**Background**

University and company laboratories that study grasping need a robot hand that can handle objects made for people. Heavy industrial grippers don't suit this work. The product is a humanlike right hand with five fingers and a wrist, on its own forearm, which is also its stand. It works on a bench or on a robot arm, indoors at about 25 °C.

**Goals**

- 22 joint axes, two of them in the wrist.
- Knuckles close by at least 85° and the fingers' middle joints by 105°. The wrist bends ±50° and tilts ±25°, each with the other centred.
- Lift and hold a 0.5 kg bottle, 65 mm across, with the forearm at any angle.
- Bear 1.5 N on the gripping side of a straight finger's tip.
- Hold the bottle without a time limit, with no drive's case above 65 °C.
- Sense touch at all five digit tips and in the palm.

**Constraints**

- Wrist axis to middle fingertip: 235 mm at most. Palm: 90 mm wide and 30 mm thick at most.
- Height 450 mm at most; stand within a 140 mm circle.
- Mass 670 g, complete with stand.
- Bolts to an ISO 9409-1-50-4-M6 flange: four M6 on a 50 mm circle, 31.5 mm centring, 6 mm pin. Stands free on a bench when empty.
- Supply: 6 V, 90 W, by an XT60 plug. Host link: RS-485. The laboratory's stop loop must cut all drives and leave the host link alive.
- 20 hands a year, at about €5,000 each in parts and workshop time.
- The maker is a small builder of laboratory robots. Two fitters assemble by hand, and there is no money for moulds or dies.

## Design

## What the bottle and the fingertip ask

The bottle's centre lies 65 mm above the wrist's bend axis and 42 mm in front of it, a lever of 77 mm. With the forearm level, the bend axis must hold 0.5 × 9.81 × 0.077 = 0.38 N m, plus 0.12 N m for about 0.12 kg of hand at 100 mm: 0.50 N m. The tilt axis lies 15.5 mm higher and needs about 0.34 N m, or 0.39 with the bottle held 40 mm off centre.

The fingertip load acts 97 mm from the middle finger's knuckle and 52 mm from its middle joint: 0.146 and 0.078 N m, before springs.

## Getting the motors out of the palm

| Question | Taken | Weighed | Why it loses |
|---|---|---|---|
| Place of the digits' motors | Forearm, pulling cords | Palm | They weigh 293 g. At 60 mm they add 0.17 N m to the wrist's 0.50, above its 0.61. Two layers of 12.2 mm cases also leave 2.4 mm of a 30 mm palm with 1.6 mm walls |
| Fingers' end joints | Coupled to the middle joints | A motor each | Four more light servos add 53 g to a hand that is already too heavy |
| Opening the bending joints | Springs | A second cord | 32 digit cords; the wrist has 24 places |
| Cords at the wrist | Through an open ring | Round a solid joint | At 15 mm from the axis, 60° of bend changes a path by 16 mm; at 2.25 mm it is 2.4 mm |
| Plastic pieces | Printed nylon | Moulded | 30 different shapes would need moulds, for 20 hands a year |

This gives 18 motors for 22 axes. Twenty-one digit cords and one sensor cable fill 22 of the 24 places in the ring.

## Pull at the spool, torque at the joint

The cost aim leads to small serial bus servos. Each has its own driver, angle sensor and torque limit, so no separate drive electronics are needed. I rate them at a third of stall and limit them to half.

A digit servo stalls at 0.59 N m. On a 3.15 mm winding radius it pulls 0.197 / 0.00315 = 62 N steadily. The light type (0.22 N m) pulls 23 N, and the wrist type (1.1 N m on 3.3 mm) pulls 111 N. Sheath friction takes an estimated 19 to 54%, still to be tested.

| Axis | Needs, N m | Pull × lever | After the sheath, estimated |
|---|---|---|---|
| Wrist bend | 0.50 | 111 N × 6.9 mm = 0.77 | 0.61 |
| Wrist tilt | 0.39 | 111 × 7.5 = 0.83 | 0.62 |
| Knuckle, straight | 0.146 + 0.018 spring | 62 × 3.85 = 0.24 | 0.18 |
| Middle joint, straight | 0.11 | 62 × 3 = 0.19 | 0.11 |
| Finger swing | 0.01, own weight | 23 × 3.75 = 0.09 | 0.06 |
| Thumb swing | 1.5 N × 70 mm = 0.11 | 62 × 5 = 0.31 | 0.22 |
| Thumb base | 1.5 N × 59 mm + 0.015 spring = 0.10 | 62 × 5.5 = 0.34 | 0.25 |
| Thumb middle, straight | 1.5 N × 44 mm + 0.003 spring = 0.07 | 62 × 3 = 0.19 | 0.11 |
| Thumb end, straight | half of 0.033 + 0.003 spring = 0.02 | 23 × 3 = 0.07 | 0.03 |

The middle joint also carries the end joint's moment through the coupling. With the finger straight the coupling cord's levers are 2.65 and 3 mm, so that moment comes at 0.88 of its size. That brings 0.078 N m up to 0.11 with the springs. It is the tightest axis, and has no margin.

The thumb's tip pad is rolled 60° towards the fingers, so half of a pinch's force bends its end joint, and 0.87 of it (sin 60°) pushes across the middle joint. That joint therefore has a 5 mm tongue and 6 mm bearings, where a finger has 2.8 mm and 5 mm.

## A finger 14 mm wide

Each link is a nylon bone inside a sleeve. The bone carries the joint and the cords. The sleeve covers the cords and carries a touch pad (the little finger's two short ones have none), and its lead groove is open to the bore, so the lead is laid in and not threaded.

A pivot is an M2 screw through two flanged 2 × 5 mm ball bearings, with a steel spacer between them that takes the clamp. Both bones are cut back by 62° on the palm side, so a middle joint closes to 124° before they touch.

The knuckle swings on a 2 mm pin, 9.5 mm below its bend axis. A crossed cord from the base bone drives the end joint, and a screw clamp on that bone's back sets it.

## A wrist with a hole in it

The ring turns on bearings between two lugs and carries the tilt axis inside the heel of the palm. Its window is 6.4 × 17.2 mm, divided by a 4 mm web under the tilt hub. Each wrist axis has two opposed cords. The rear tilt bearing lies under the cam, so it is a 10 mm 623, where the front one is a 7 mm 683.

## Forearm: heat, power and stop

Two upright beds hold nine servos each, in three rows 38 mm apart. Sheaths rise from ribs above each row and cross the neck in a slack S.

A held bottle makes an estimated 11 W. A 30 mm fan moves about 3.5 m³/h between the beds: 3.5 × 1.2 × 1005 / 3600 = 1.2 W/K, so the air warms by about 9 K.

The button, the stop loop and the controller's enable are to be in series on one electronic switch for the servos. The logic is to be fed ahead of it, so that it stays alive. These circuits have still to be worked out.

## Pieces for twenty hands a year

| Pieces | Material | Process and what it asks |
|---|---|---|
| 14 bones, 4 knuckle blocks, knuckle bar | PA12 | Powder printed; bearing and spacer seats reamed 0.05 mm under size, cord holes drilled |
| 14 sleeves and caps | PA12 | Powder printed, used as printed |
| Thumb root and link, palm, heel plate, wrist ring, yoke | PA12 | Powder printed; seats reamed or milled |
| Back cover, heel cheek, neck frame, socket panel | PA12 | Powder printed, used as printed |
| 2 servo beds | PA12 | Powder printed; the wrist spool's bearing seat reamed |
| 2 shell halves | PA12 | Powder printed, 1 mm wall, painted |
| Base plate | Aluminium 6061-T6 | Turned, milled, anodised |
| 16 spools, 2 wrist spools | Aluminium 6061-T6 | Turned; the 16 are broached for the servo's spline |
| 17 spacers | Stainless steel 303 | Turned, both ends faced |
| 15 springs | Spring steel | Coiled |
| 14 pad skins | NBR | Cut from sheet |
| 3 boards | FR4 | Printed circuits |

Servos, bearings, pins, screws, fan, sockets, button and sensor films are bought. The digits use 0.5 mm braided polyethylene cord in PTFE-lined steel sheaths, and the wrist uses 0.8 mm cord.

## Stringing it, and opening it again

1. Press in bearings and spacers; bond films, skins and leads.
2. Screw each digit together, with its springs. Fit the thumb to the palm and the fingers to the bar, and screw the bar to the palm.
3. Fit the wrist ring, heel plate and palm board, lay the sheaths and close the back.
4. Fill the servo beds and set them on the base plate's four studs. Add the socket panel, neck frame and boards.
5. Fit yoke and hand, tie and tension the cords, and close the shell.
6. Close each single-cord joint onto its hard stop and store its zero. Set the swings and the wrist against a gauge.

The bones' knot pockets open sideways, so a closing cord can be changed with the finger whole. The back cover comes off alone. The stud nuts lie outside the shell, so the plate is bolted to an arm first and the finished forearm is then set on it.

## Check against the brief

| Target | Verdict |
|---|---|
| 22 axes | Met |
| Knuckle 85°, middle joint 105° | Met: 95° and 120° |
| Wrist ±50° and ±25° | Met singly: ±60° and ±30° |
| 0.5 kg bottle | Lift to be tested: 0.61 N m estimated against 0.50. That is the wrist alone, without the stiffness of the sheaths through it; the grip that keeps the bottle from slipping at every angle has still to be worked out. Hold through a stop missed: the grip loses its power |
| 1.5 N at a fingertip | Not shown: 0.11 N m estimated against 0.11. Before release the closing cord's 3 mm lever at the middle joint must grow, or its sheath must turn less, and the finger be tested |
| Drive cases under 65 °C | To be tested: about 55 °C estimated. A hold without a time limit also needs a test of how far the polyethylene cords creep |
| Touch at tips and palm | Places met: 14 films; sensing missed so far: the circuits that read them, on the palm and control boards, have still to be worked out |
| Wrist to fingertip 235 mm | Met: 210 mm |
| Palm 90 × 30 mm | Met: 77.5 × 26 mm, over the screw heads |
| Height 450 mm, stand 140 mm | Met: 397 and 126 mm |
| Mass 670 g | Missed: about 770 g, of which the servos are 339 g |
| Flange | Met: four 6.6 mm holes on 50 mm, a 31.5 mm spigot and a 6 mm pin hole |
| Stands free when empty | Met: a wrist bent 60° moves the centre of mass by about 15 mm; the feet are 34 mm out |
| 6 V, 90 W | Met: 12.1 A × 6 V = 73 W with every servo at its limit |
| XT60 plug, RS-485 link | Plug met; link missed so far: the boards' circuits, with its transceiver and the servos' switch, have still to be worked out and aren't drawn yet |
| Stop loop | Missed so far, for want of the same circuits, and then to be tested: it is to open the servos' switch, and the logic is fed ahead of that |
| €5,000 | Not costed yet, which must be done before release; printed nylon and bus servos serve it |

I accept these weak spots:

- The servos that carry the payload put the hand over its mass. Light servos in every digit would save only 293 − 16 × 13.2 = 82 g of the 100 g excess, and would be too weak for the middle joints. I need your answer before release: can you allow about 770 g, plus what it takes to hold the grip shut without power?
- With the bottle in an upright hand it tips at a lean of about 7°, and sooner with the wrist bent, so it is bolted down for work.
- There are no brakes. A stop takes the power from the grip, so the bottle may drop, and the need to hold it is missed there. Before the hand is released to carry one, the grip must be made, and tested, to stay shut without power until it is opened by hand. It has still to be worked out which cords a catch must hold, at what pull, where it fits, how a hand frees it and what it weighs. The model doesn't yet have anything that holds the grip shut in this way.
- At full tilt the wrist can bend only 5° either way on one side, and 48° on the other.
- A finger swung alone meets its neighbour at about 15°, so the controller keeps them apart.
- There are no seals, and the cords need tensioning again as they bed in.

design.py (build123d, millimetres) builds the pieces and their assembly, and ends with product, the parts list, where each made piece names the folder of its shop programs. Its other words: bodies: what moves as one, the first standing still; joins: how the copies of a body hold; joints: a tree, each at 0 in the pose drawn; couples: gears, screws, belts and cables; springs: their two ends; cables: drawn only; order: each copy with the way it comes from, and how far; show: about six seconds of the product at work; carries: the load of its use; yearly: how many are made in a year; spec: the ratings, loads, sizes and flows of such a product; drives: what moves each axis; tools: tool points with their payload. Part 1 of 4:

FILE: design.py
"""Five-finger tendon hand on its forearm: 22 axes, 18 servos. The palm faces +X and the thumb is at +Y."""

import functools
import math

from build123d import *


# Fits and fasteners
GAP, END_PLAY = 0.3, 0.1  # between printed faces that move; between a printed hub and each of its two bearings
PRESS, KNURL = 0.05, 0.08  # how much a bearing or spacer is over its reamed seat, and a pin's knurl over its hole
SMALL_PILOT, SMALL_CLEAR, SMALL_SPOT = 1.6, 2.2, 4.2  # 2 mm thread-forming screws
LARGE_PILOT, LARGE_CLEAR, LARGE_SPOT = 2.3, 3.2, 6  # 2.9 mm thread-forming screws
SMALL_BOSS, LARGE_BOSS, LARGE_DEPTH = 4.6, 6.4, 7.4  # screw bosses
F682, MF62, F684 = (2, 5, 2.3, 6.1, 0.6), (2, 6, 2.5, 7.2, 0.6), (4, 9, 4, 10.3, 1)  # ball bearings: bore, outside, width, flange and its thickness
B683, B623 = (3, 7, 3), (3, 10, 4)  # ball bearings without a flange
BEARINGS = {"Digit": ("F682ZZ flanged", F682), "Thumb": ("MF62ZZ flanged", MF62), "Swing": ("683ZZ", B683), "Tilt": ("623ZZ", B623), "Wrist": ("F684ZZ flanged", F684)}
FLANGE_ROOM = 0.2  # a spot face over its bearing's flange
PIN_SLIP = 0.01  # a pin that carries bearings is ground to g6: it slips into their inner rings, and is tight in the print alone
THUMB_PIN, UPPER_PIN, TILT_PIN = (3, 8, 3.5, 7.5), (3, 16, 4, 12), (3, 18, 4, 12)  # diameter, length, knurl from and to
SWING_PIN, HEEL_DOWEL, DOWEL_TIGHT, DOWEL_SLIP = (2, 18), (2, 6), 1.96, 2.03  # plain pins, and their reamed holes

# Cords are braided polyethylene; a sheath is a white-coated steel coil, whose PTFE liner runs on to the mouth of the last eye
CORD, LINER, SHEATH, WRIST_CORD, WRIST_SHEATH = 0.5, 0.9, 1.2, 0.8, 1.6
CORD_HOLE, WRIST_CORD_HOLE, COMB_SLOT, GROOVE_W = 1, 1.2, 1.6, 1.1
CAP_HOLE, LARGE_CAP_HOLE, KNOT_HOLE, WRIST_KNOT_HOLE = 2, 3, 2.2, 2.6  # for the sheaths' end caps and the beads that back the knots
SHEATH_BEND, SHEATH_FRICTION = 8, 0.07  # a sheath's radius where it runs free; polyethylene on PTFE
TAIL, TAIL_SLIT = 0.2, (3, 0.9)  # a palm film's flat tail is 2.5 wide, with a bare end for a ZIF socket; it never moves

# A digit's films are chained by a round, fine-stranded lead of four cores, which is bonded into a groove of each sleeve and doesn't slide.
# It crosses each joint in a coil round the pivot screw's head, which winds up like a clock's spring, from radius 3.2 to 2.7 at most
LEAD, LEAD_GROOVE, LEAD_BEND, LEAD_PITCH, LEAD_RAMP = 0.7, 1, 2.2, 0.72, (1, 5)
LEAD_COIL, WIDE_LEAD_COIL, FILM_TAB = (3.2, 2), (3.5, 1), (-2, 1.2)  # radius and turns; a film's solder tabs, beside its middle and in from its ends
SENSOR_CORE, POWER_WIRE, BUTTON_WIRE, FAN_WIRE, DATA_CABLE, TERMINAL_PITCH = 0.5, 2.4, 1.1, 1, 2, 5  # wiring
SH_PITCH, PH_PITCH, EH_PITCH, XH_PITCH = 1, 2, 2.5, 2.5  # JST sockets

# Bones: a fork with two bearings below, a grooved tongue above; Z runs to the tip and +X is the palm side
SHORT, LINK, LONG, TIP = 22, 30, 45, 29
TIP_BONE = 14
BONE_R, BONE_FRONT, BONE_EDGE = 4, 4.4, 1.8
TONGUE, FORK, CROTCH, SPACER_D, PIVOT_HOLE = 2.8, 3.4, 4.3, 3.5, 2.1
VEE = 62  # the palm side is cut back by this angle at each joint
GUIDE_X, GUIDE_Z, KNOT_X, KNOT_Z = 3, 5.6, 1.7, 9.4  # the flexor's eyes in the faces of the V, and its knot
GROOVE_R, COUPLING_EYE = 2.4, ((-2.6, -4.2), (-5.3, -5.9))  # drum for the coupling cord, and the ends (x, z from the joint) of its eye
CLAMP_X, CLAMP_DROP, CLAMP_W, CLAMP_GAP, CLAMP_INSERT = -5.3, 8.5, 5, 0.3, (3, 3)  # the screw that clamps that cord on a base bone's back
BONE_STOP, BLOCK_STOP, THUMB_STOP = 0.7, 0.27, 0.4  # how far along its slanted hole a sheath ends
BACK_X, BACK_RISE = -3.2, 14.5  # a sheath lies in the bone's back until this far below the next joint
WIDE_TONGUE, WIDE_FORK, WIDE_TOP = 5, 5.6, 9.2  # the thumb grips across its middle joint, which is therefore wider
WIDE_SIDE = WIDE_FORK / 2 + MF62[2]
WIDE_CHEEK = WIDE_SIDE - MF62[4]

# Sleeves and tip caps; a section is (back, front, width), and a row has its z first
END_GAP, NOTCH_R, WIDE_NOTCH_R, BORE_GAP, BACK_ROOM, BACK_WIDTH = 0.75, 3.7, 4, 0.25, 6.2, 5.6
OPEN_STOP, OPEN_LAND = -2, (1.2, 4.4)  # a land on a sleeve's back rim stops the next one at this angle
KNUCKLE_VEE, END_VEE, THUMB_VEES = 60, 47, (56, 38)
SCREW_Z = {SHORT: 7, LINK: 14.5, LONG: 26, TIP: 7}  # each sleeve's screw, by the link's length
SCREW_SEAT, THUMB_SCREW_SEAT, TIP_WALL = 6.5, 5.7, 1.4  # the thumb grips with that side, so its heads lie below the pads
SLEEVE_END, SLEEVE_WAIST = (-7.8, 6.1, 14), (-7.8, 6.3, 14.1)
BOXY_END, BOXY_WAIST = (-8, 7, 14.2, 3.6), (-7.4, 7.2, 14.2, 3.6)
FLUTE, FLUTE_Z, FLUTE_FLOOR = (3.2, 1.6), (12, 35), 6.3  # along each side of the boxy sleeve: x and width, its ends, and y of its floor
TIP_ROWS = [(END_GAP, -7.9, 6.4, 14.2), (4, -8.2, 6.7, 14.6), (7, -8.5, 6.7, 14.8), (10, -8.7, 6.5, 14.8), (13, -8.9, 6.1, 14.7), (16, -9, 5.5, 14.4),
            (19, -9, 4.8, 14), (22, -8.9, 4, 13.4), (24.7, -8.6, 3.2, 12.5), (27, -8, 2.2, 10.9), (28.4, -6.8, 0.9, 8.2), (TIP, -4.9, -1, 4.2)]

# Touch pads: a sensor film under a black rubber skin, bonded into a recess so that the skin stands just proud
FILM_T, SKIN_T, PAD_RECESS, PAD_GAP, PAD_R, PAD_ARC = 0.3, 0.5, 0.5, 0.2, 8.5, 50
SKINS = {"Short": 6, "Middle": 10, "Long": 16}  # lengths
FILMS = {"Short": ("Short", "A"), "Long": ("Long", "A"), "Middle": ("Middle", "B"), "Tip": ("Middle", "C")}  # skin and bus address; a digit has each address once
PADS = {"Base sleeve": ("Short", 0, (6.3, 0, 14.5), 0), "Long base sleeve": ("Long", 0, (7.2, 0, 22), 0), "Middle sleeve": ("Middle", 0, (6.3, 0, 17.5), 0),
        "Fingertip cap": ("Tip", 0, (4.7, 0, 19.3), 14), "Thumb sleeve": ("Short", -90, (7.1, -0.7, 12.8), 0),
        "Thumb cap": ("Tip", -60, (6.1, -1.8, 19.3), 10)}  # film, roll about the bone, middle of the surface, lean; the thumb's are rolled to face the fingers
PALM_PAD, PALM_PAD_CORNER, PALM_PADS = (9, 18), 1, [(-7.5, 70), (25, 72)]

# Return springs, round the pivot nuts: wire, coil radius, turns, legs, and degrees of preload as drawn
# A knuckle's has 18 N mm when straight and 16 at the end of its range, where the longest finger weighs 7.6
COIL_GAP, COIL_CLEAR, LEG, HOOK_R, HOOK_END, ARBOR_L = 0.02, 0.45, 6.5, 1, 0.3, 5
THUMB_WRAP, THUMB_LEGS = 75, (11.5, 8.5)
COILS = {"Return spring": (0.45, 3.1, 6, (LEG, LEG), 60), "Knuckle spring": (0.65, 3.6, 7, (LEG, LEG), 90),
         "Thumb spring": (0.5, 3.1, 6 + THUMB_WRAP / 360, THUMB_LEGS, 155)}

# Knuckles
KNUCKLE, BLOCK_R, SWING_R, SWING_X = 9.5, 4.2, 3.75, -0.3  # swing axis to bend axis; barrel; its cord groove
KNUCKLE_DRUM, SWING_KNOT = 3.6, 55  # the flexor's drum on the first tongue; the angle of the swing cords' knots
FLEXOR_IN, FLEXOR_OUT, BYPASS = (2.3, -3.6, -2.4), (2.9, -0.3, 5), (-3, -2.7)  # ways through the block
BLOCK_HUB, BLOCK_HUB_D, SWING_PIN_END = 4.5, 3.2, 7.2  # where the swing bearings' faces are
BACK_STOP, CREST_R = -12, 6.8  # at this angle a spur on the base bone lands on a crest of the bar, which is round about the swing axis
SPUR_X, SPUR_Z, SPUR_W = (-8, -5.7), (-2.6, 2.5, 8), 6.4  # its foot; its sole, its shoulder and where it runs out in the bone's back
BAR_TOP, BAR_UNDER, SKIRT, SKIRT_BACK, SKIRT_FRONT, POCKET = 4.6, 4.4, 10.5, -2.6, 2, 4.7
BAR_STEPS, BAR_BLENDS, BAR_ROUNDS = (-35.5, -20.8, -3, 22, 42), (1, 2.5), (4, 2.2)
BAR_SCREWS = [(-30.6, 67.8), (-13, 81.6), (5, 89.2), (14.5, 90), (32.6, 87.4)]
TAB_X, TAB_DROP = (-3.5, 2.5), 2.8

# Fingers: swing axis (y, z over the wrist pivot), fan angle, base and middle link
FINGERS = {"little": (-28.5, 75.7, 21, SHORT, SHORT), "ring": (-8.3, 89.8, 15, LINK, LINK),
           "middle": (13.3, 96.8, 5, LONG, LINK), "index": (34.3, 93.8, -7, LINK, LINK)}
SWING_RANGE, KNUCKLE_RANGE, MIDDLE_RANGE, END_RANGE = (-20, 20), (-10, 95), (0, 120), (0, 70)
# Each range is the joint's own, and the controller keeps neighbours apart. Beside a step of the bar it takes a swing back as the knuckle closes:
# past about 80 degrees of bend, or 50 for the ring finger toward the middle one
# A hard stop lies just past each closed end: the base sleeve lands on the bar at 97 degrees, and the middle joint's two Vs on each other at 124
COUPLING = END_RANGE[1] / MIDDLE_RANGE[1]  # the end joint runs a few degrees ahead of this at mid-stroke
MIDDLE_POSE = 9
END_POSE = MIDDLE_POSE * COUPLING

# Thumb; the root's origin is on its swing axis, level with the base joint
THUMB_AT, THUMB_SWING_POSE, THUMB_BASE_POSE, THUMB_RISE = (-1.5, 24, 33), 22, 72, 26
THUMB_SWING_RANGE, THUMB_BASE_RANGE, THUMB_MIDDLE_RANGE, THUMB_END_RANGE = (0, 74), (0, 85), (0, 90), (-10, 70)
ROOT_R, ROOT_LOW, ROOT_TOP, ROOT_FRONT, ROOT_REACH, CHEEK_R = 5.5, -9, 16, 6.4, 10.8, 9
ROOT_CORD_R, ROOT_CORD_Z, FIN_R, FIN_CORD_R, TUNNEL_Z = 5, 14.1, 6, 5.5, (8, 12)
PUNCH_HOLE = 2.5
THUMB_KNUCKLE, THUMB_LINK = (0, 9.2, 14.5), 14  # the middle joint, from the base joint; the link's length
ROOT_STOP, FIN_EYE, FIN_KNOT = 3.2, (0, 0, 5.5), (0, 5.2, 4.6)
THUMB_WAYS, THUMB_WAY_D = [((GUIDE_X, 0, -4), (1.8, -3, -12)), ((-5.3, 0, -4), (-1.8, -3, -12))], 2.4  # through the thumb's base link
THUMB_LEAD_WAY = [(-2.4, -4.2, -11), (-3.5, -5.3, -4.3), (-3.5, -5.7, -1)]

# Palm; (y, z) over the wrist pivot
FRONT, BACK, WALL = 9.2, -8.6, 1.6
HEEL, HEEL_CORNER, SEAM, ULNAR_TOP = (-17.5, 10.3), (-27, 21), (-28, 28), (-35, 70)
RECESS_LOW, RECESS_TOP, HEEL_END, RADIAL_LOW, RADIAL_TOP = (16.3, 20.3), (19.5, 53.8), 28.5, 31, (41.5, 88)
HEEL_BEVEL, RADIAL_BEVEL = 25.3, (30, 35.3)  # where the face ends on the thumb's side
RECESS_WALL, HEEL_ROOM, LEDGE, PIN_BOSS = 14.8, 26.5, 3.2, 3.4
SLOT, SLOT_W, SLOT_DEPTHS, SLOT_DIPS = ((-19, 21), (7, 66)), 5, (0.8, 1.4), ((0, 0.4), (0.63, 0.84))
SLOT_BACKING = 0.6
SLOT_RIBS, SLOT_RIB_W = (-16, -13.5, -11, -1, 2), 0.8  # upright ribs across the slot's two dips
BROW_WINDOW, SEAM_W = ((19, 27), (86, 88)), 0.8  # the bar shows through under the index finger
SLITS = [(2.6, [(-19, 71), (-16.2, 57.7), (-9.4, 42)]), (1.4, [(0.5, 84), (1.8, 72.6), (6, 66)]), (1.8, [(17.7, 84), (17.7, 76)])]
BROW = [(-29, 71.5), (-17, 71.5), (-17, 81), (-3, 83), (20, 84.5), (36, 85.5), (36, 99), (-29, 99)]
COMB_Z, COMB_LANES = 46, {"little": -16, "ring": -5.5, "middle": 0.8, "index": 4.2}
COVER_T, DOME, DOME_INSET, COVER_SEAT, COVER_SEAM = 1.4, -15, 5.5, -10.4, (38.8, 39.1)  # back of the hand
DOME_OUTLINE = [(-16.5, 12), (15, 12), (16, 55), (29.5, 56), (38.5, 86), (20, 89), (-19, 78), (-33.5, 67.5), (-26, 22)]
HEEL_SCREWS, COVER_SCREWS = [(-25.2, 31.5), (12.5, 28)], [(-27.2, 42.5), (-29.3, 59), (33, 73)]
HEEL_DOWELS, DOWEL_DEPTH = [(-26, 36.2), (13, 23.2)], 3.4  # they hold the two tilt bearings in line
PALM_BOARD, PALM_BOARD_AT, PALM_BOARD_HOLES = (46, 20, 1), (-6, 3, 69), [(16, 0), (-12, 0)]  # its sockets face the back cover

# Wrist
WRIST_Z, LUG_R, LUG_Y, LUG_FOOT, AXLE_HOLE, AXLE_SPACER_D = 187, 7.4, (16.5, 20.5), 9.5, 4.1, 6
DISC_R, DISC_Y, PLATE_Z, PLATE_Y = 7.3, (11.7, 16.2), (8, 10), 17.5
BEND_CAM_R, BEND_CAM_Y, BEND_RANGE = 6.9, 13.9, (-60, 60)
TILT_Z, TILT_CAM_R, TILT_CAM_X, TILT_RANGE = 15.5, 7.5, -6.8, (-30, 30)  # second axis, inside the heel
# As in a human wrist, the two ranges share an envelope, which the controller holds from the servos' angles: the bend has its whole range between
# -14 and 18 degrees of tilt, and falls evenly to 5 at -30 and to 48 at 30, where the heel nears a lug
TILT_HUB, TILT_SEAT, TILT_BOSS, WINDOW = 2.7, 5.2, 4.9, (3.2, 8.6)  # the window passes plugs and end caps
RING_WALL, RING_WEB = [(14, PLATE_Z[1]), (11, 16), (1.2, 18.6)], 4  # half the outline (y, z) of the box round the window; the web under the hub
REAR_BOSS, TILT_PIN_END = 6.4, 8  # the rear bearing is the larger one: it lies under the cam, and takes up to 185 N
TILT_STOP, TILT_STOP_LOW, TILT_WAY = (-6.1, 7), 5, (-3.4, 7.7)  # where the tilt cords' sheaths end (x, z) and pass the deck (x, y)
DECK_WINDOW, WINDOW_EDGE = ((-6.6, 3.2), 18.6), 1  # its ends in x and its width: those sheaths keep their free radius through the whole bend
CHEEK_SCREW, CHEEK_T, CHEEK_UP = 6.6, 2.8, 5.8
HORN_W, HORN_DEPTH, INSERT_D, INSERT_L = 9, 9.5, 5, 6
BUNDLE_X, DECK_LANES, RING_LANES = (2.25, 0.75, -0.75, -2.25), (-6, -3.6, -1.2, 1.2, 3.6, 6), (-6.9, -5.2, -3.5, 3.5, 5.2, 6.9)

# Forearm; its frame is turned by FRAME_TURN, with the servo beds at +X and -X and the round pocket at -Y
FRAME_TURN, SHELL_WALL, LAP, LAP_TOP = 42, 1, 2.5, 157
NECK = [(41, 139), (32.7, 152.3), (28, 162), (25.6, 168.5), (24.4, 175), (24, 180.5)]
POCKET_Z, POCKET_SIZE, POCKET_FLOOR, POCKET_BACK, POCKET_BLEND = 172.8, (5.3, 4.2), 19.6, 18, 0.6
BOSS_ANGLE, BOSS_Z, BOSS_D, BOSS_FACE, BOSS_SEAT = -120, 170.5, 12, 26.5, 26.1
YOKE_R, DECK_Z, SOCKET_R, COLLAR_R, COLLAR_BORE, COLLAR_BOSS, COLLAR_LOW = 22.4, (176, 179.5), 18.3, 16, 14, 9.8, 164
LEG_W, LEG_T, LEG_SLOT, DECK_STOP = 15, 3, (22, 6), DECK_Z[1] - 1.5  # the neck frame's legs; where the bend cords' sheaths end
BASE_R, BASE_Z, FOOT, LOBE_R, LOBE_BLEND = 51.5, (5, 8), (10, 8.4), 5.5, 7  # base plate, with a rubber foot under each of its four lobes
SPIGOT_D, SPIGOT_L, SPIGOT_LEAD, SPIGOT_BORE, FLANGE_PCD, FLANGE_CLEAR, FLANGE_PIN = 31.5, 3, 0.5, 27, 50, 6.6, 6  # the tool's side of ISO 9409-1-50-4-M6
AIR_W, AIR_CIRCLE, AIR_SLOTS = 10, 42, ((0, 56), (90, 42), (180, 56), (270, 42))  # the cooling air leaves by slots: middle and span in degrees
AIR_HOLE = 12  # and by holes between the bolts
BOLT_HEAD, BOLT_ROOM = (10, 6), 1  # the beds stand clear of the flange's ISO 4762 heads
FLOOR = BASE_Z[1]
STUD_AT, STUD, STUD_CLEAR, EAR_W, EAR_T = (34, 46.5), (3, 10), 3.4, 8, 3.5  # the beds' ears come out under the shell, onto flush M3 studs
STUD_WASHER, STUD_NUT = (3.2, 7, 0.5), (5.5, 2.4)
FOOT_X, POD_POST, POD_POST_D, POD_POST_TOP = (23.7, 28.3), (26, 27.8), 4.6, 21  # a bed's foot, and its post for the socket panel
TOP_PEG, PEG, PEG_HOLE = (15.8, 12), (2, 1.5), 2.4
BED_X, BED_Y, ROWS = (14.5, 17), 23.3, (36.5, 74.5, 112.5)
COLUMNS = [(-17.8, 0, 17.8), (-15, 0, 15), (-15, 0, 15)]  # by row; a wrist servo lies in the middle of the lowest
RIB_Z, RIB_X, LANES, LANE_W, LANE_X = (11.4, 15.9), (21, 33.3), (-22.5, -7.5, 7.5, 22.5), 2.2, 28.6
WEB_X, WEB_T, GUSSET, STOP_Y, STOP_DEPTH, STOP_HOLE, LEAD_ROOM = 10, 1.4, (27.3, -19), 3.5, 2.5, 1.8, 1.3
CRADLE_GAP, CRADLE_WALL, CRADLE_FACE, BRIDGE_T, BRIDGE_W, BRIDGE_R, BRIDGE_UP = 0.2, 1.3, 1.8, 2.7, 8, 6.3, 9.6
RIB_AIR, CRADLE_AIR = ((18, 26), (12.5, 20)), ((18, 23), 10, (17, 43))  # openings for the cooling air: x and y in the lowest rib; x, width and z in a cradle
ADJUSTER, ADJUSTER_PILOT, ADJUSTER_OUT = (3, 8, 5, 4), 2.5, 2  # thread, its length, across flats, head; it is drawn screwed out so far
BED_TOP, BED_SCREW, DECK_T = ROWS[-1] + RIB_Z[1], (11.5, 20), 2.5
SHELL_SCREW_ANGLE, SHELL_SCREW_Z, SHELL_SPOT = 46, 19.5, 0.1
VENT, VENT_Z, VENT_COUNT, VENT_SPAN = (22, 2.5), 60, 9, 64  # slots in the rear shell
FAN, FAN_PITCH, FAN_BORE, FAN_HUB, FAN_BLADES = (30, 10), 24, 27.6, 16, 7
FAN_Y, FAN_Z, FAN_HOOD, GRILLE = 34, 108, 39, (2.5, 3.5, 8)  # its outlet, and the inner edge of its hood; the grille's slots, their pitch and number
BOARD_Y, BOARD_X, BOARD_T, BOARD_POSTS = 27.5, 15.3, 1.2, (17, 50.5, 87, 124)
CONTROL_BOARD, CONTROL_NOTCH, POWER_BOARD = (42, 114), (18, 7), (42, 43.5)
CONTROL_Z, POWER_Z = (BOARD_POSTS[0] + BOARD_POSTS[3]) / 2, (BOARD_POSTS[1] + BOARD_POSTS[2]) / 2
PLUG_PITCH, PLUG_Z = 10.2, (35, 68.5, 106)  # servo plugs, three beside each row
POD_W, POD_TOP, POD_BACK, POD_FACE, POD_T, POD_WALL, POD_EAR = 46, 43, 29.5, 52.5, 2, 1.1, 1.6  # socket panel
INLET_Z, SOCKET_Z, SOCKET_X, PANEL_HOLE = 16.5, 31.5, 11, 12.2
INLET_BODY, INLET_FLANGE, INLET_SCREWS, INLET_PINS = (15.8, 8.2, 11), (27, 12, 2), 21.6, 7.2  # XT60 panel socket
PANEL_THREAD, SOCKET_NUT, BUTTON_NUT, SOCKET_THREAD_L, BUTTON_THREAD_L, BUTTON_TRAVEL = 12, (14, 2), (14, 3), 9.5, 12, 1.5

# Micro servo and its spool
SERVO_L, SERVO_W, SERVO_EARS, SERVO_EAR_T, SERVO_HOLES = 22.8, 12.2, 32.3, 2.5, 27.8
SERVO_UP, SERVO_DOWN, SERVO_AXIS, SERVO_COLLAR, SPLINE_D, SPLINE_TEETH, SPLINE_TOP = 6.8, 15.9, 6.1, 10.8, 4.8, 21, 13.8
SERVO_MID, LEAD_Z, LEAD_CORE = SERVO_AXIS - SERVO_L / 2, 4 - SERVO_DOWN, 1.1
EAR_HOLES = (SERVO_MID - SERVO_HOLES / 2, SERVO_MID + SERVO_HOLES / 2)
SPLINE_SLOT, SPLINE_PLAY, CHIP_ROOM = (0.5, 0.3, 2.6), 0.04, (5, 0.4)
DRUM, SPOOL_Z, SPOOL_GROOVE, SPOOL_RIM, SPOOL_EYE = 5.8, (SPLINE_TOP - SPLINE_SLOT[2], 15), 1.8, 2.4, 1.2
SPOOL_CORD_Z = sum(SPOOL_Z) / 2

# Wrist servo (length, width, depth), and its spool, which runs in a bearing of the bed as well
WRIST_SERVO, WRIST_AXIS, WRIST_HOLES, HORN, HORN_PCD = (34, 20, 23), 9.5, (30, 16), (16, 3), 12
CASE_CLEAR = 2.4  # ISO 273 medium, for the case's four M2 screws
WRIST_MID, WRIST_FACE = WRIST_AXIS - WRIST_SERVO[0] / 2, WRIST_SERVO[2] - SERVO_DOWN
HORN_FACE, SPOOL_DISC, WRIST_SPOOL_D, WRIST_GROOVE, EYE_EDGE = WRIST_FACE + HORN[1], 1.4, 7.8, 2.4, 0.3
SPOOL_MID, EYE_OFF, KNOT_OFF, KNOT_DEPTH = 18.1, 3, 0.2, 2.6  # the collar between the two grooves; how far from its middle a cord's eye and knot lie
SPOOL_END, JOURNAL_Z, JOURNAL_PLAY = 23.3, 23.5, 0.02
BRIDGE_X = BED_X[1] + JOURNAL_Z + F684[2] - F684[4]

# Stall torques at 6 V, in N m. Each servo reports its angle, load and temperature, and is set to give no more than TORQUE_LIMIT of its stall
STALL, TORQUE_LIMIT, STEADY = {"Digit": 0.59, "Light": 0.22, "Wrist": 1.1}, 1 / 2, 1 / 3

LOW, HIGH = (Align.CENTER, Align.CENTER, Align.MIN), (Align.CENTER, Align.CENTER, Align.MAX)
CUT, FAR, ABOVE = Mode.SUBTRACT, 60, 110  # FAR and ABOVE carry a cut clear of its piece


def sin(degrees):
    return math.sin(math.radians(degrees))


def cos(degrees):
    return math.cos(math.radians(degrees))


def tan(degrees):
    return math.tan(math.radians(degrees))


def point(frame, *xyz):
    return (frame * Pos(*xyz)).position


def way(frame, *xyz):
    return (point(frame, *xyz) - frame.position).normalized()


def facing(at, direction):
    """A place whose Z axis points along direction."""
    return Location(Plane(at, z_dir=direction))


def placed(frame, plane):
    return Plane(frame * plane.location)


def block(x, y, z, mode=Mode.ADD):
    """A box between the given limits."""
    with Locations((sum(x) / 2, sum(y) / 2, sum(z) / 2)):
        Box(abs(x[1] - x[0]), abs(y[1] - y[0]), abs(z[1] - z[0]), mode=mode)


def boss(start, end, diameter, mode=Mode.ADD):
    along = Vector(end) - Vector(start)
    with Locations(facing(start, along)):
        Cylinder(diameter / 2, along.length, align=LOW, mode=mode)


def hole(start, end, diameter):
    boss(start, end, diameter, CUT)


def seat(mouth, end, diameter, lead_in=0.3):
    """A bore with a lead-in chamfer at its mouth."""
    hole(mouth, end, diameter)
    with Locations(facing(mouth, Vector(end) - Vector(mouth))):
        Cone(diameter / 2 + lead_in, diameter / 2, lead_in, align=LOW, mode=CUT)


def bearing_seat(mouth, end, size, relief=0.2):
    """A blind seat whose floor bears on the outer ring only."""
    seat(mouth, end, size[1] - PRESS)
    hole(end, Vector(end) + (Vector(end) - Vector(mouth)).normalized() * relief, 0.78 * size[1])


def flanged_seat(mouth, end, size):
    """A through seat; the bearing's flange stops in a spot face, flush with the mouth."""
    shoulder = Vector(mouth) + (Vector(end) - Vector(mouth)).normalized() * size[4]
    hole(mouth, shoulder, size[3] + FLANGE_ROOM)
    seat(shoulder, end, size[1] - PRESS)


def groove(centre, axis, floor, rim, width):
    """A cord groove round an axis."""
    with BuildSketch(Plane(centre, z_dir=axis)) as ring:
        Circle(rim)
        Circle(floor, mode=CUT)
    extrude(ring.sketch, width / 2, both=True, mode=CUT)


def channel(points, diameter, radius):
    """A round way along a line through the points, with its corners rounded."""
    with BuildLine() as path:
        FilletPolyline(*points, radius=radius)
    with BuildSketch(Plane(points[0], z_dir=Vector(points[1]) - Vector(points[0]))) as section:
        Circle(diameter / 2)
    sweep(section.sketch, path.line, mode=CUT)


def prism(plane, corners, limits, mode=Mode.ADD):
    """A polygon on a plane, extruded between two heights above it."""
    with BuildSketch(plane.offset(limits[0])) as outline:
        Polygon(*corners, align=None)
    extrude(outline.sketch, limits[1] - limits[0], dir=plane.z_dir, mode=mode)


def round_off(plane, corner, toward, radius, limits):
    """Rounds the square edge that crosses a plane at this corner; toward is the quadrant in which the material lies."""
    centre = Vector(corner) + Vector(toward) * radius
    with BuildSketch(plane.offset(limits[0])) as sliver:
        with Locations(centre - Vector(toward) * (radius + 1) / 2):
            Rectangle(radius + 1, radius + 1)
        with Locations(centre):
            Circle(radius, mode=CUT)
    extrude(sliver.sketch, limits[1] - limits[0], dir=plane.z_dir, mode=CUT)


def oval(z, back, front, width, fullness=2.3):
    """A finger's section, between an ellipse (2) and a rounded square (4)."""
    swell = lambda v: math.copysign(abs(v) ** (2 / fullness), v)
    rim = [((front + back) / 2 + (front - back) / 2 * swell(cos(a)), width / 2 * swell(sin(a)), z) for a in range(165, 525, 30)]
    return Face(Wire([Edge.make_spline([Vector(p) for p in rim], periodic=True, parameters=list(range(13)))]))


# Digits

FLEXOR_EYE = (Vector(GUIDE_X, 0, GUIDE_Z), Vector(KNOT_X, 0, KNOT_Z))  # leans out, so that the cord turns little at its mouth when the joint is bent
COIL, WIDE_COIL = [Location(Plane((0, side + COIL_CLEAR, 0), x_dir=(-1, 0, 0), z_dir=(0, 1, 0))) for side in (BONE_R, WIDE_SIDE)]


def beyond(start, end, share):
    """On the line through two points, this share of the way from the first to the second."""
    return Vector(start) + (Vector(end) - Vector(start)) * share


def slanted_way(length):
    """From a bone's back to the eye below its tongue."""
    return Vector(BACK_X, 0, length - BACK_RISE), Vector(GUIDE_X, 0, length - GUIDE_Z)


def coupling_eye(length):
    """From the drum's groove out to the clamp."""
    return [Vector(x, 0, length + z) for x, z in COUPLING_EYE]


def clamp_place(length):
    return facing((CLAMP_X, 0, length - CLAMP_DROP), (-1, 0, 0))


def flexor_knot():
    """Open to the side through bone and sleeve, so that a cord is changed with the finger whole."""
    hole((KNOT_X, -KNOT_HOLE / 2, KNOT_Z), (KNOT_X, FAR, KNOT_Z), KNOT_HOLE)


def fork_end(gap=FORK, size=F682):
    """The two cheeks at a bone's foot with their bearing seats, and the eye and knot of its flexor."""
    block((-FAR, FAR), (-gap / 2, gap / 2), (-FAR, CROTCH), CUT)
    for side in (-1, 1):
        flanged_seat((0, side * (gap / 2 + size[2]), 0), (0, 0, 0), size)
        corner = [(BONE_FRONT - BONE_EDGE - 1, side * (BONE_R + 1)), (BONE_FRONT, side * (BONE_R - BONE_EDGE)), (BONE_FRONT, side * (BONE_R + 1))]
        prism(Plane.XY, corner, (CROTCH, FAR), CUT)
    hole(beyond(*FLEXOR_EYE, -0.4), FLEXOR_EYE[1], CORD_HOLE)
    flexor_knot()


def tongue_end(joint, drum=GROOVE_R, width=TONGUE):
    """The seat of a tongue's steel spacer, which the pivot screw clamps between the inner rings, and its cord groove."""
    seat(point(joint, 0, width / 2, 0), point(joint, 0, -width / 2 - GAP, 0), SPACER_D - PRESS)
    with BuildSketch(placed(joint, Plane.XZ)) as slot:
        Circle(GUIDE_Z)
        Circle(drum, mode=CUT)
        Rectangle(2 * GROOVE_R - 0.6, FAR, align=(Align.CENTER, Align.MAX), mode=CUT)  # the neck stays solid
    extrude(slot.sketch, GROOVE_W / 2, both=True, mode=CUT)


def bone_blank(top, half):
    """A bone's foot, cut back on the palm side; top holds the corners that close its outline."""
    with BuildSketch(Plane.XZ) as outline:
        Polygon((-BONE_R, 0), (0, 0), (BONE_FRONT, BONE_FRONT * tan(VEE)), *top, align=None)
        Circle(BONE_R)
    extrude(outline.sketch, half, both=True)


def bone(length, wide=False):
    with BuildPart() as part:
        bone_blank([(BONE_FRONT, length - BONE_FRONT * tan(VEE)), (0, length), (-BONE_R, length)], BONE_R)
        boss((0, -BONE_R, length), (0, BONE_R, length), 2 * BONE_R)
        if wide:
            bone_blank([(BONE_FRONT, WIDE_TOP), (-BONE_R, WIDE_TOP)], WIDE_CHEEK)
        for side in (-1, 1):
            block((-FAR, FAR), (side * TONGUE / 2, side * FAR), (length - CROTCH, FAR), CUT)
        fork_end(*((WIDE_FORK, MF62) if wide else (FORK, F682)))
        tongue_end(Pos(0, 0, length))
        turn, eye = slanted_way(length)
        block((-FAR, BACK_X + 0.9), (-0.9, 0.9), (0, turn.Z + 1.5), CUT)  # way for the next joint's cord
        hole(turn, beyond(turn, eye, BONE_STOP), CAP_HOLE)
        hole(turn, beyond(turn, eye, 1.2), CORD_HOLE)
        hole((0, -FAR, SCREW_Z[length]), (0, FAR, SCREW_Z[length]), SMALL_PILOT)
    return part.part


def spur():
    """Stands on both cheeks, with a way for the next joint's sheath between them; its sole has the curve of the bar's crest."""
    (back, front), (sole, shoulder, top), root = SPUR_X, SPUR_Z, Rot(0, -BACK_STOP, 0) * Pos(0, 0, -KNUCKLE)
    with BuildPart() as part:
        outline = [(back, sole), (front, sole), (front, 0), (0.5 - BONE_R, 0), (0.5 - BONE_R, top), (-BONE_R, top), (back, shoulder)]
        prism(Plane.XZ, outline, (-SPUR_W / 2, SPUR_W / 2))
        block((front, 0), (-FORK / 2, FORK / 2), (-FAR, FAR), CUT)
        hole(point(root, -FAR, 0, 0), root.position, 2 * CREST_R)
    return part.part


def base_bone(length):
    """A finger's first bone has the back stop's spur, and the clamp with which the end joint is set: its cord is drawn tight with the finger open."""
    clamp, (drum_end, mouth) = clamp_place(length), coupling_eye(length)
    with BuildPart() as part:
        add(bone(length))
        add(spur())
        block((CLAMP_X, 0.6 - BONE_R), (-CLAMP_W / 2, CLAMP_W / 2), (length - CLAMP_DROP - CLAMP_W / 2, length - CROTCH + 1.1))
        hole(clamp.position, point(clamp, 0, 0, -CLAMP_INSERT[1] - 0.3), CLAMP_INSERT[0])  # M2 heat-set insert
        hole(drum_end, beyond(drum_end, mouth, 1.3), CORD_HOLE)
    return part.part


def make_short_base_bone():
    return base_bone(SHORT)


def make_base_bone():
    return base_bone(LINK)


def make_long_bone():
    return base_bone(LONG)


def make_short_bone():
    return bone(SHORT)


def make_finger_bone():
    return bone(LINK)


def make_thumb_bone():
    return bone(SHORT, wide=True)


def make_fingertip_bone():
    with BuildPart() as part:
        bone_blank([(BONE_FRONT, TIP_BONE), (-BONE_R, TIP_BONE)], BONE_R)
        fork_end()
        hole((0, -FAR, SCREW_Z[TIP]), (0, FAR, SCREW_Z[TIP]), SMALL_PILOT)
    return part.part


SPACERS = {"Pivot spacer": (SPACER_D, PIVOT_HOLE, FORK), "Thumb spacer": (SPACER_D, PIVOT_HOLE, WIDE_FORK),
           "Wrist spacer": (AXLE_SPACER_D, AXLE_HOLE, LUG_Y[1] - DISC_Y[1])}  # outside, bore, length
SPACER_EDGE = 0.3


def spacer(outside, bore, length):
    """Pressed into the print; it takes the screw's clamp, and its chamfered ends touch the inner rings only."""
    with BuildPart() as part:
        Cylinder(outside / 2, length, align=LOW)
        chamfer(part.edges().filter_by(GeomType.CIRCLE), SPACER_EDGE)
        Hole(bore / 2)
    return part.part


def make_pivot_spacer():
    return spacer(*SPACERS["Pivot spacer"])


def make_thumb_spacer():
    return spacer(*SPACERS["Thumb spacer"])


def make_wrist_spacer():
    return spacer(*SPACERS["Wrist spacer"])


def pad_layer(low, high, length, arc=PAD_ARC):
    """A curved strip between two heights over the floor of a pad's recess; its origin is the middle of that floor, and X points out."""
    with BuildPart() as part:
        with BuildSketch(Plane((-PAD_R, 0, 0), x_dir=(cos(arc / 2), -sin(arc / 2), 0), z_dir=(-sin(arc / 2), -cos(arc / 2), 0))):
            with Locations((PAD_R + (low + high) / 2, 0)):
                Rectangle(high - low, length)
        revolve(axis=Axis((-PAD_R, 0, 0), (0, 0, 1)), revolution_arc=arc)
    return part.part


def make_short_skin():
    return pad_layer(FILM_T, FILM_T + SKIN_T, SKINS["Short"])


def make_middle_skin():
    return pad_layer(FILM_T, FILM_T + SKIN_T, SKINS["Middle"])


def make_long_skin():
    return pad_layer(FILM_T, FILM_T + SKIN_T, SKINS["Long"])


def pad_place(piece):
    _, roll, surface, lean = PADS[piece]
    return Rot(0, 0, roll) * Pos(surface) * Rot(0, -lean, 0) * Pos(-PAD_RECESS, 0, 0)


def pad_seat(piece):
    """The recess for film and skin, on a land of its own curve."""
    place, length = pad_place(piece), SKINS[FILMS[PADS[piece][0]][0]] + 2 * PAD_GAP
    arc = PAD_ARC + 2 * math.degrees(PAD_GAP / PAD_R)
    if PADS[piece][1]:
        add(place * pad_layer(-0.8, 0, length + 0.4, arc + 2))
    add(place * pad_layer(0, 3, length, arc), mode=CUT)


def lead_coil(piece):
    """The lead's coil at a sleeve's low joint: its radius, its turns, and the Y at which it starts."""
    size, side = (WIDE_LEAD_COIL, WIDE_SIDE) if piece == "Thumb sleeve" else (LEAD_COIL, BONE_R)
    return *size, -side - BORE_GAP - LEAD / 2


def lead_ways(piece, length):
    """The lead's ways in a sleeve's wall: from the low joint up to a tab of the film, and from its other tab to the next joint."""
    (radius, turns, start), x, wall = lead_coil(piece), -LEAD_COIL[0], -BONE_R - BORE_GAP - LEAD / 2
    low_wall = -WIDE_CHEEK - BORE_GAP - LEAD / 2 if piece == "Thumb sleeve" else wall
    low = [(-radius, start - turns * LEAD_PITCH, LEAD_RAMP[0]), (-radius, low_wall, LEAD_RAMP[1])]
    top = [(x, wall, length - z) for z in LEAD_RAMP[::-1]]
    if piece not in PADS:
        return [low + top[1:]]
    place, reach = pad_place(piece), SKINS[FILMS[PADS[piece][0]][0]] / 2 - FILM_TAB[1]
    tabs = [point(place, math.sqrt(PAD_R ** 2 - FILM_TAB[0] ** 2) - PAD_R, FILM_TAB[0], end * reach) for end in (-1, 1)]
    if length == TIP:  # through the cap's hollow
        return [low + [(x, wall, TIP_BONE + 1.5), point(place, -3.5, FILM_TAB[0] / 2, reach - 1.5), tabs[1]]]
    corner = x if PADS[piece][1] else BONE_FRONT - BONE_EDGE + GAP
    return [low + [(corner, low_wall, tabs[0].Z - 2), tabs[0]], [tabs[1], (corner, wall, tabs[1].Z + 2), *top[bool(PADS[piece][1]):]]]


def lead_grooves(piece, length):
    """Open to the bore, so that the lead is laid in and not threaded."""
    ways = lead_ways(piece, length)
    (x, y, z), (_, wall, top) = ways[0][:2]
    prism(Plane.YZ, [(0, z), (y, z), (wall, top), (0, top)], (x - 0.4, x + 0.4), CUT)
    for points in ways:
        channel([beyond(points[1], points[0], 1.2), *points[1:-1], beyond(points[-2], points[-1], 1.2)], LEAD_GROOVE, LEAD_BEND)


def sleeve_bore(limits, half=BONE_R):
    """Room for the bone, and for the cords along its back."""
    back, side, front = -BONE_R - BORE_GAP, half + BORE_GAP, BONE_FRONT + BORE_GAP
    edge = BONE_EDGE + 0.1 + half - BONE_R
    corners = [(-BACK_ROOM, BACK_WIDTH / 2), (back, BACK_WIDTH / 2), (back, side), (front - edge, side), (front, side - edge)]
    prism(Plane.XY, corners + [(x, -y) for x, y in reversed(corners)], limits, CUT)


def sleeve_mouth(joint, up, vee, notch=NOTCH_R):
    """The V on the palm side of a joint, and the round notches for its screw and nut."""
    prism(placed(joint, Plane.XZ), [(0, 0), (10, 0), (10, up * 10 * tan(vee))], (-10, 10), CUT)
    hole(point(joint, 0, -10, 0), point(joint, 0, 10, 0), 2 * notch)


def open_land(joint):
    """On the back rim below a joint; the next sleeve lies on it when the cord is slack."""
    edges = (-BACK_ROOM - OPEN_LAND[0], -BACK_ROOM)
    top = [point(Rot(0, OPEN_STOP, 0), x, 0, END_GAP) for x in edges]
    prism(placed(joint, Plane.XZ), [*[(at.X, at.Z) for at in top], *[(x, -END_GAP - 1) for x in edges[::-1]]], (-OPEN_LAND[1] / 2, OPEN_LAND[1] / 2))


def coil_length(piece):
    wire, _, turns = COILS[piece][:3]
    return (wire + COIL_GAP) * turns


def coil_end(piece):
    return Rot(0, 0, 360 * COILS[piece][2]) * Pos(0, 0, coil_length(piece))


def coil_room(piece):
    wire, radius = COILS[piece][:2]
    return radius + wire / 2 + GAP


def leg_seat(place, piece):
    """A spring's straight leg goes in from the side, wound a little further, and drops behind a lip."""
    wire, radius, _, (leg, _), _ = COILS[piece]
    floor = -wire / 2 - 0.06 - leg * wire / (6 * radius)  # a leg runs on at the coil's pitch
    with Locations(place):
        block((radius - 0.7, radius + wire / 2), (-leg - 0.5, 0), (floor, COIL_CLEAR), CUT)
        block((radius - 1.5, radius - 0.6), (-leg - 0.5, 0), (floor, 5), CUT)


def hook_seat(place, piece):
    """A spring's outer leg lies in a slot, and hooks through the wall."""
    wire, radius, _, (_, leg), _ = COILS[piece]
    with Locations(place * coil_end(piece)):
        block((radius - 0.75, radius + wire / 2), (0, leg), (-0.4, 3), CUT)
        block((radius - 0.75, radius + wire / 2), (leg - HOOK_R - 0.3, leg + 0.6), (-coil_length(piece) - 0.3, 3), CUT)


def spring_boss(place, z, height):
    """Thickens a wall round the end of a return spring's leg, z from the joint."""
    at = point(place, COILS["Return spring"][1], z, 0)
    boss(at, at + way(place, 0, 0, 1) * height, SMALL_BOSS)


def sleeve_screw(piece, z, half=BONE_R):
    block((-2, 2), (-half - 1, -half), (z - 2, z + 2))
    hole((0, 0, z), (0, -FAR, z), SMALL_CLEAR)
    hole((0, -screw_seat(piece), z), (0, -FAR, z), SMALL_SPOT)


def screw_seat(piece):
    return THUMB_SCREW_SEAT if piece.startswith("Thumb") else SCREW_SEAT


def knuckle_end(length):
    """A base sleeve makes room for the bone's spur and the larger spring, and lets a driver reach the cord's clamp."""
    (back, _), (_, shoulder, top), side = SPUR_X, SPUR_Z, SPUR_W / 2 + BORE_GAP
    prism(Plane.XZ, [(back - 1, 0), (-BONE_R, 0), (-BONE_R, top + 0.5), (back - 1, shoulder - 0.9)], (-side, side), CUT)
    hole((0, 0, 0), (0, FAR, 0), 2 * coil_room("Knuckle spring"))
    hole((-FAR, 0, length - CLAMP_DROP), (0, 0, length - CLAMP_DROP), CLAMP_W + 0.4)
    hook_seat(COIL, "Knuckle spring")


def sleeve(piece, length, low_vee, top_vee, pose, end=SLEEVE_END, waist=SLEEVE_WAIST):
    top, wide = Pos(0, 0, length), piece == "Thumb sleeve"
    with BuildPart() as part:
        loft([oval(END_GAP, *end), oval(length / 2, *waist), oval(length - END_GAP, *end)])
        if piece in PADS:  # the little finger's short sleeves have no face between their Vs for a pad
            pad_seat(piece)
        sleeve_bore((0, length))
        if wide:
            spring_boss(WIDE_COIL, LEG - 0.5, coil_length("Return spring") - 0.6)
            sleeve_bore((0, WIDE_TOP + BORE_GAP), WIDE_CHEEK)
        else:
            open_land(top)
        sleeve_screw(piece, SCREW_Z[length], WIDE_CHEEK if wide else BONE_R)
        flexor_knot()
        sleeve_mouth(Pos(), 1, low_vee, WIDE_NOTCH_R if wide else NOTCH_R)
        sleeve_mouth(top, -1, top_vee)
        if low_vee == KNUCKLE_VEE:
            knuckle_end(length)
        else:
            hook_seat(WIDE_COIL if wide else COIL, "Return spring")
        leg_seat(top * Rot(0, pose, 0) * COIL, "Return spring")
        lead_grooves(piece, length)
    return part.part


def make_short_base_sleeve():
    return sleeve("Short base sleeve", SHORT, KNUCKLE_VEE, VEE, MIDDLE_POSE)


def make_base_sleeve():
    return sleeve("Base sleeve", LINK, KNUCKLE_VEE, VEE, MIDDLE_POSE)


def make_long_base_sleeve():
    with BuildPart() as part:
        add(sleeve("Long base sleeve", LONG, KNUCKLE_VEE, VEE, MIDDLE_POSE, BOXY_END, BOXY_WAIST))
        for side in (-1, 1):
            with BuildSketch(Plane.XZ.offset(side * FLUTE_FLOOR)):
                SlotArc(Edge.make_line(*[(FLUTE[0], z) for z in FLUTE_Z]), FLUTE[1])
            extrude(amount=side * 2, mode=CUT)
    return part.part


def make_short_middle_sleeve():
    return sleeve("Short middle sleeve", SHORT, VEE, END_VEE, END_POSE)


def make_middle_sleeve():
    return sleeve("Middle sleeve", LINK, VEE, END_VEE, END_POSE)


def make_thumb_sleeve():
    return sleeve("Thumb sleeve", SHORT, THUMB_VEES[1], VEE, END_POSE)


def cap(piece):
    with BuildPart() as part:
        loft([oval(*row) for row in TIP_ROWS])
        pad_seat(piece)
        sleeve_bore((0, TIP_BONE + BORE_GAP))
        hollow = [oval(z, back + TIP_WALL, front - TIP_WALL - 0.2, width - 2 * TIP_WALL) for z, back, front, width in TIP_ROWS if TIP_BONE - 2 < z <= TIP - 2]
        loft(hollow, mode=CUT)
        sleeve_screw(piece, SCREW_Z[TIP])
        flexor_knot()
        sleeve_mouth(Pos(), 1, END_VEE)
        hook_seat(COIL, "Return spring")
        lead_grooves(piece, TIP)
    return part.part


def make_fingertip_cap():
    return cap("Fingertip cap")


def make_thumb_cap():
    return cap("Thumb cap")

def make_knuckle_block():
    """Swings in the bar about X, and carries the finger's first tongue."""
    shoulder, joint = KNUCKLE - CROTCH, Pos(0, 0, KNUCKLE)
    with BuildPart() as part:
        with BuildSketch(Plane.YZ):
            Circle(BLOCK_R)
            Rectangle(2 * BONE_R, shoulder, align=(Align.CENTER, Align.MIN))
        extrude(amount=BLOCK_R, both=True)
        with BuildSketch(Plane.XZ):
            Polygon((-BONE_R, shoulder), (BLOCK_R, shoulder), (0, KNUCKLE), (-BONE_R, KNUCKLE), align=None)
            with Locations((0, KNUCKLE)):
                Circle(BONE_R)
        extrude(amount=TONGUE / 2, both=True)
        block((-BLOCK_R - 0.6, -1.4), (BONE_R - 1, 5.7), (1.5, shoulder))  # holds the spring's leg
        leg_seat(joint * COIL, "Knuckle spring")
        tongue_end(joint, KNUCKLE_DRUM)
        groove((SWING_X, 0, 0), (1, 0, 0), SWING_R - CORD / 2, BLOCK_R + 0.1, GROOVE_W)
        for side in (-1, 1):
            hole(*[(SWING_X, side * r * cos(SWING_KNOT), r * sin(SWING_KNOT)) for r in (SWING_R - 1, FAR)], KNOT_HOLE)
        hole(beyond(FLEXOR_IN, FLEXOR_OUT, -0.3), beyond(FLEXOR_IN, FLEXOR_OUT, 1.1), CORD_HOLE)
        hole(beyond(FLEXOR_IN, FLEXOR_OUT, -0.3), beyond(FLEXOR_IN, FLEXOR_OUT, BLOCK_STOP), CAP_HOLE)
        block((-FAR, -1.8), (-FAR, -1.9), (-FAR, shoulder), CUT)  # the next joint's sheath and the lead pass here
        boss((END_PLAY - BLOCK_HUB, 0, 0), (BLOCK_HUB - END_PLAY, 0, 0), BLOCK_HUB_D)
        seat((END_PLAY - BLOCK_HUB, 0, 0), (FAR, 0, 0), DOWEL_TIGHT)
    return part.part


def coil(piece):
    """A straight leg, the turns, and a leg whose end hooks back toward the link."""
    wire, radius, _, (first_leg, last_leg), _ = COILS[piece]
    with BuildPart() as part:
        with BuildLine() as path:
            turns = Helix(wire + COIL_GAP, coil_length(piece), radius)
            start, heading = turns @ 0 - (turns % 0) * first_leg, turns % 1
            down, knee = (heading * heading.Z - Vector(0, 0, 1)).normalized(), turns @ 1 + heading * (last_leg - HOOK_R)
            Line(start, turns @ 0)
            Line(turns @ 1, knee)
            bend = TangentArc(knee, knee + (heading + down) * HOOK_R, tangent=heading)
            Line(bend @ 1, bend @ 1 + down * hook_length(piece))
        with BuildSketch(Plane(start, z_dir=turns % 0)):
            Circle(wire / 2)
        sweep(path=path.line, is_frenet=True)
    return part.part


def hook_length(piece):
    return round(coil_length(piece) - HOOK_R - HOOK_END, 1)


def make_return_spring():
    return coil("Return spring")


def make_knuckle_spring():
    return coil("Knuckle spring")


def make_thumb_spring():
    return coil("Thumb spring")


THUMB_JOINT = Pos(THUMB_KNUCKLE) * Rot(THUMB_RISE - 90, 0, 0)
ROOT_SIDE = WIDE_FORK / 2 + F682[2]
THUMB_COIL = Rot(THUMB_WRAP, 0, 0) * Location(Plane((-ROOT_SIDE - COIL_CLEAR, 0, 0), x_dir=(0, 0, -1), z_dir=(-1, 0, 0)))


def make_thumb_root():
    """A barrel that swings in the palm's recess, with a fork for the base joint."""
    axis, hook = lambda x: (x, ROOT_REACH, 0), (ROOT_REACH - THUMB_LEGS[1] + 0.3, -COILS["Thumb spring"][1])
    with BuildPart() as part:
        with BuildSketch(Plane.YZ.offset(-ROOT_SIDE)):
            Polygon((0, ROOT_LOW), (ROOT_REACH, ROOT_LOW), (ROOT_REACH, CHEEK_R), (0, CHEEK_R), align=None)
            with Locations((ROOT_REACH, 0)):
                Circle(CHEEK_R)
        extrude(amount=ROOT_SIDE + ROOT_FRONT)
        fillet(part.faces().sort_by(Axis.X)[-1].edges().filter_by(lambda e: e.center().Y > 1), 1.2)
        boss((0, 0, ROOT_LOW), (0, 0, ROOT_TOP), 2 * ROOT_R)
        block((-2.3, 2.3), (0, ROOT_R + 0.8), (TUNNEL_Z[1], ROOT_TOP))  # holds the swing cords' knot
        boss((-BONE_R, *hook), (-ROOT_SIDE - coil_length("Thumb spring"), *hook), SMALL_BOSS)  # takes the spring's hook
        hook_seat(Pos(0, ROOT_REACH, 0) * THUMB_COIL, "Thumb spring")
        block((-WIDE_FORK / 2, WIDE_FORK / 2), (ROOT_REACH - FIN_R - 0.4, FAR), (-FIN_R - 0.5, TUNNEL_Z[1]), CUT)
        hole(axis(ROOT_SIDE), axis(FAR), F682[3] + FLANGE_ROOM)
        for side in (-1, 1):
            flanged_seat(axis(side * ROOT_SIDE), axis(0), F682)
        for z, inward in ((ROOT_LOW, 1), (ROOT_TOP, -1)):
            bearing_seat((0, 0, z), (0, 0, z + inward * B683[2]), B683, ROOT_TOP - B683[2] - TUNNEL_Z[1] + 0.5)
        hole((0, 0, ROOT_LOW), (0, 0, TUNNEL_Z[0]), PUNCH_HOLE)  # the lower pin is driven out through here once the upper one is drawn
        groove((0, 0, ROOT_CORD_Z), (0, 0, 1), ROOT_CORD_R - CORD / 2, ROOT_R + 0.1, GROOVE_W)
        hole((0, ROOT_CORD_R - 0.7, ROOT_CORD_Z), (0, FAR, ROOT_CORD_Z), KNOT_HOLE)
        prism(Plane.XY, [(-2.9, 1.5), (2, 1.5), (7, 0), (7, -7), (-2.9, -7)], (4, TUNNEL_Z[1]), CUT)  # sheaths cross the swing axis
        block((-2.9, 2.9), (0, ROOT_R + 1), (CHEEK_R - 0.5, TUNNEL_Z[1]), CUT)
        hole((0, 0, FIN_CORD_R), (0, ROOT_STOP, FIN_CORD_R), CAP_HOLE)
        hole((0, 0, FIN_CORD_R), (0, ROOT_R, FIN_CORD_R), CORD_HOLE)
    return part.part


def make_thumb_base_link():
    """A fin in the root's fork, and square to it the tongue of the thumb's middle joint."""
    with BuildPart() as part:
        loft([THUMB_JOINT * oval(z, *row) for z, row in ((-THUMB_LINK, SLEEVE_END), (-THUMB_LINK / 2, SLEEVE_WAIST), (-END_GAP, SLEEVE_END))])
        spring_boss(THUMB_JOINT * Rot(0, MIDDLE_POSE, 0) * WIDE_COIL, 2 - LEG, 1.4)
        prism(Plane.YZ, [(0, 0), (2.1, 9.1), (-2.1, 10.1), (1.5, 23), (-20, 23), (-20, 0)], (-10, 10), CUT)  # clears the root
        hole((-10, 0, 0), (10, 0, 0), 2 * (CHEEK_R + GAP))
        with Locations(THUMB_JOINT):
            block((-BACK_ROOM, 10), (-WIDE_CHEEK - BORE_GAP, WIDE_CHEEK + BORE_GAP), (-CROTCH, 0), CUT)
        open_land(THUMB_JOINT)
        sleeve_mouth(THUMB_JOINT, -1, THUMB_VEES[0], WIDE_NOTCH_R)
        leg_seat(THUMB_JOINT * Rot(0, MIDDLE_POSE, 0) * WIDE_COIL, "Return spring")
        with BuildSketch(placed(THUMB_JOINT, Plane.XZ)):
            Polygon((-BONE_R, -CROTCH), (BONE_R, -CROTCH), (0, 0), (-BONE_R, 0), align=None)
            Circle(BONE_R)
        extrude(amount=WIDE_TONGUE / 2, both=True)
        tongue_end(THUMB_JOINT, width=WIDE_TONGUE)
        with BuildSketch(Plane.YZ):
            Circle(FIN_R)
        extrude(amount=WIDE_TONGUE / 2, both=True)
        groove((0, 0, 0), (1, 0, 0), FIN_CORD_R - CORD / 2, FIN_R + 0.2, GROOVE_W)
        prism(Plane.YZ, [(0, 0), (FIN_R * cos(20), FIN_R * sin(20)), (8.2, 6.4), (4.5, 9.2), (-0.5, 10.2)], (-WIDE_TONGUE / 2, WIDE_TONGUE / 2))
        seat((WIDE_TONGUE / 2, 0, 0), (-WIDE_TONGUE, 0, 0), SPACER_D - PRESS)
        hole(beyond(FIN_EYE, FIN_KNOT, -0.3), FIN_KNOT, CORD_HOLE)  # cord and knot lie in the fin's middle plane, where it isn't strained
        hole(FIN_KNOT, beyond(FIN_EYE, FIN_KNOT, 1.7), KNOT_HOLE)
        (eye, rear), (back, back_rear) = [[point(THUMB_JOINT, *p) for p in ends] for ends in THUMB_WAYS]
        hole(beyond(eye, rear, -0.1), rear, CORD_HOLE)
        hole(beyond(eye, rear, THUMB_STOP), rear, CAP_HOLE)
        hole(beyond(back, back_rear, -0.15), back_rear, THUMB_WAY_D)
        channel([point(THUMB_JOINT, *at) for at in THUMB_LEAD_WAY], LEAD_GROOVE, LEAD_BEND)
        leg_seat(THUMB_COIL, "Thumb spring")
    return part.part


# Palm


def finger_root(name):
    y, z, fan = FINGERS[name][:3]
    return Pos(0, y, z) * Rot(fan, 0, 0)


def bar_line(height):
    """The stepped line that runs square to each finger, at this height over its swing axis."""
    return [(edge, z + height / cos(fan) + (edge - y) * tan(fan))
            for (y, z, fan, *_), left, right in zip(FINGERS.values(), BAR_STEPS, BAR_STEPS[1:]) for edge in (left, right)]


def bevel(low, high, inset=0):
    """Takes the corner off the thumb's side of the face; low and high are (y, z) where the face ends."""
    corner = lambda y, z: Face(Wire.make_polygon([(FRONT + 1, y - inset - 1.1, z), (FRONT + 1, y + 15, z), (FRONT + 1 - (16.1 + inset) / 1.1, y + 15, z)]))
    loft([corner(*low), corner(*high)], ruled=True, mode=CUT)


PALM_OUTLINE = [HEEL, (HEEL_END, HEEL[1]), (HEEL_END, RECESS_LOW[1]), RECESS_LOW, RECESS_TOP, (RADIAL_LOW, RECESS_TOP[1]),
                RADIAL_TOP, (RADIAL_TOP[0], 100), (ULNAR_TOP[0], 100), ULNAR_TOP, SEAM, HEEL_CORNER]
SENSOR_HUB = Location(Plane(PALM_BOARD_AT, x_dir=(0, -1, 0), z_dir=(-1, 0, 0)))
UPPER_BEVEL = ((RADIAL_BEVEL[0], RECESS_TOP[1] - 1), (RADIAL_BEVEL[1], RADIAL_TOP[1]))


def palm_room(inset):
    """The hollow of the palm above the heel, this far inside its side walls."""
    floor, ledge = HEEL_CORNER[1] + 3, RECESS_TOP[1] + LEDGE
    radial = [(RECESS_WALL, floor), (RECESS_WALL, ledge), (RADIAL_LOW + 0.9 - inset, ledge), (RADIAL_TOP[0] - inset, RADIAL_TOP[1]), (RADIAL_TOP[0] - inset, ABOVE)]
    return radial + [(y + inset, z) for y, z in ((ULNAR_TOP[0], ABOVE), ULNAR_TOP, SEAM, (HEEL_CORNER[0], floor))]


def palm_hollow(inset, back):
    with BuildPart() as room:
        prism(Plane.YZ, palm_room(inset), (back, FRONT - WALL))
        bevel(*UPPER_BEVEL, inset * 1.45)
        bevel(UPPER_BEVEL[1], (RADIAL_BEVEL[1], ABOVE + 1), inset * 1.45)
    return room.part


def bar_step(name, left, right):
    """One finger's length of the bar, with its front edge rounded."""
    with BuildPart() as step:
        block((BACK, FRONT), (left, right), (FAR, ABOVE))
        round_off(placed(finger_root(name), Plane.XZ), (FRONT, BAR_TOP), (-1, -1), BAR_ROUNDS[0], (-FAR, FAR))
    return step.part


def bar_skirt(room):
    """Reaches into the palm: in front for the screws, and under each finger for the sheaths' stops."""
    with BuildPart() as skirt:
        block((SKIRT_FRONT, FAR), (-FAR, FAR), (0, ABOVE))
        with Locations(*[finger_root(name) for name in FINGERS]):
            block((-FAR, SKIRT_FRONT), (-SWING_R - 2.5, SWING_R + 2.5), (-SKIRT - 1, 0))
        prism(Plane.YZ, bar_line(-SKIRT) + bar_line(-BAR_UNDER + 1)[::-1], (BACK, FRONT), Mode.INTERSECT)
        add(room, mode=Mode.INTERSECT)
    return skirt.part
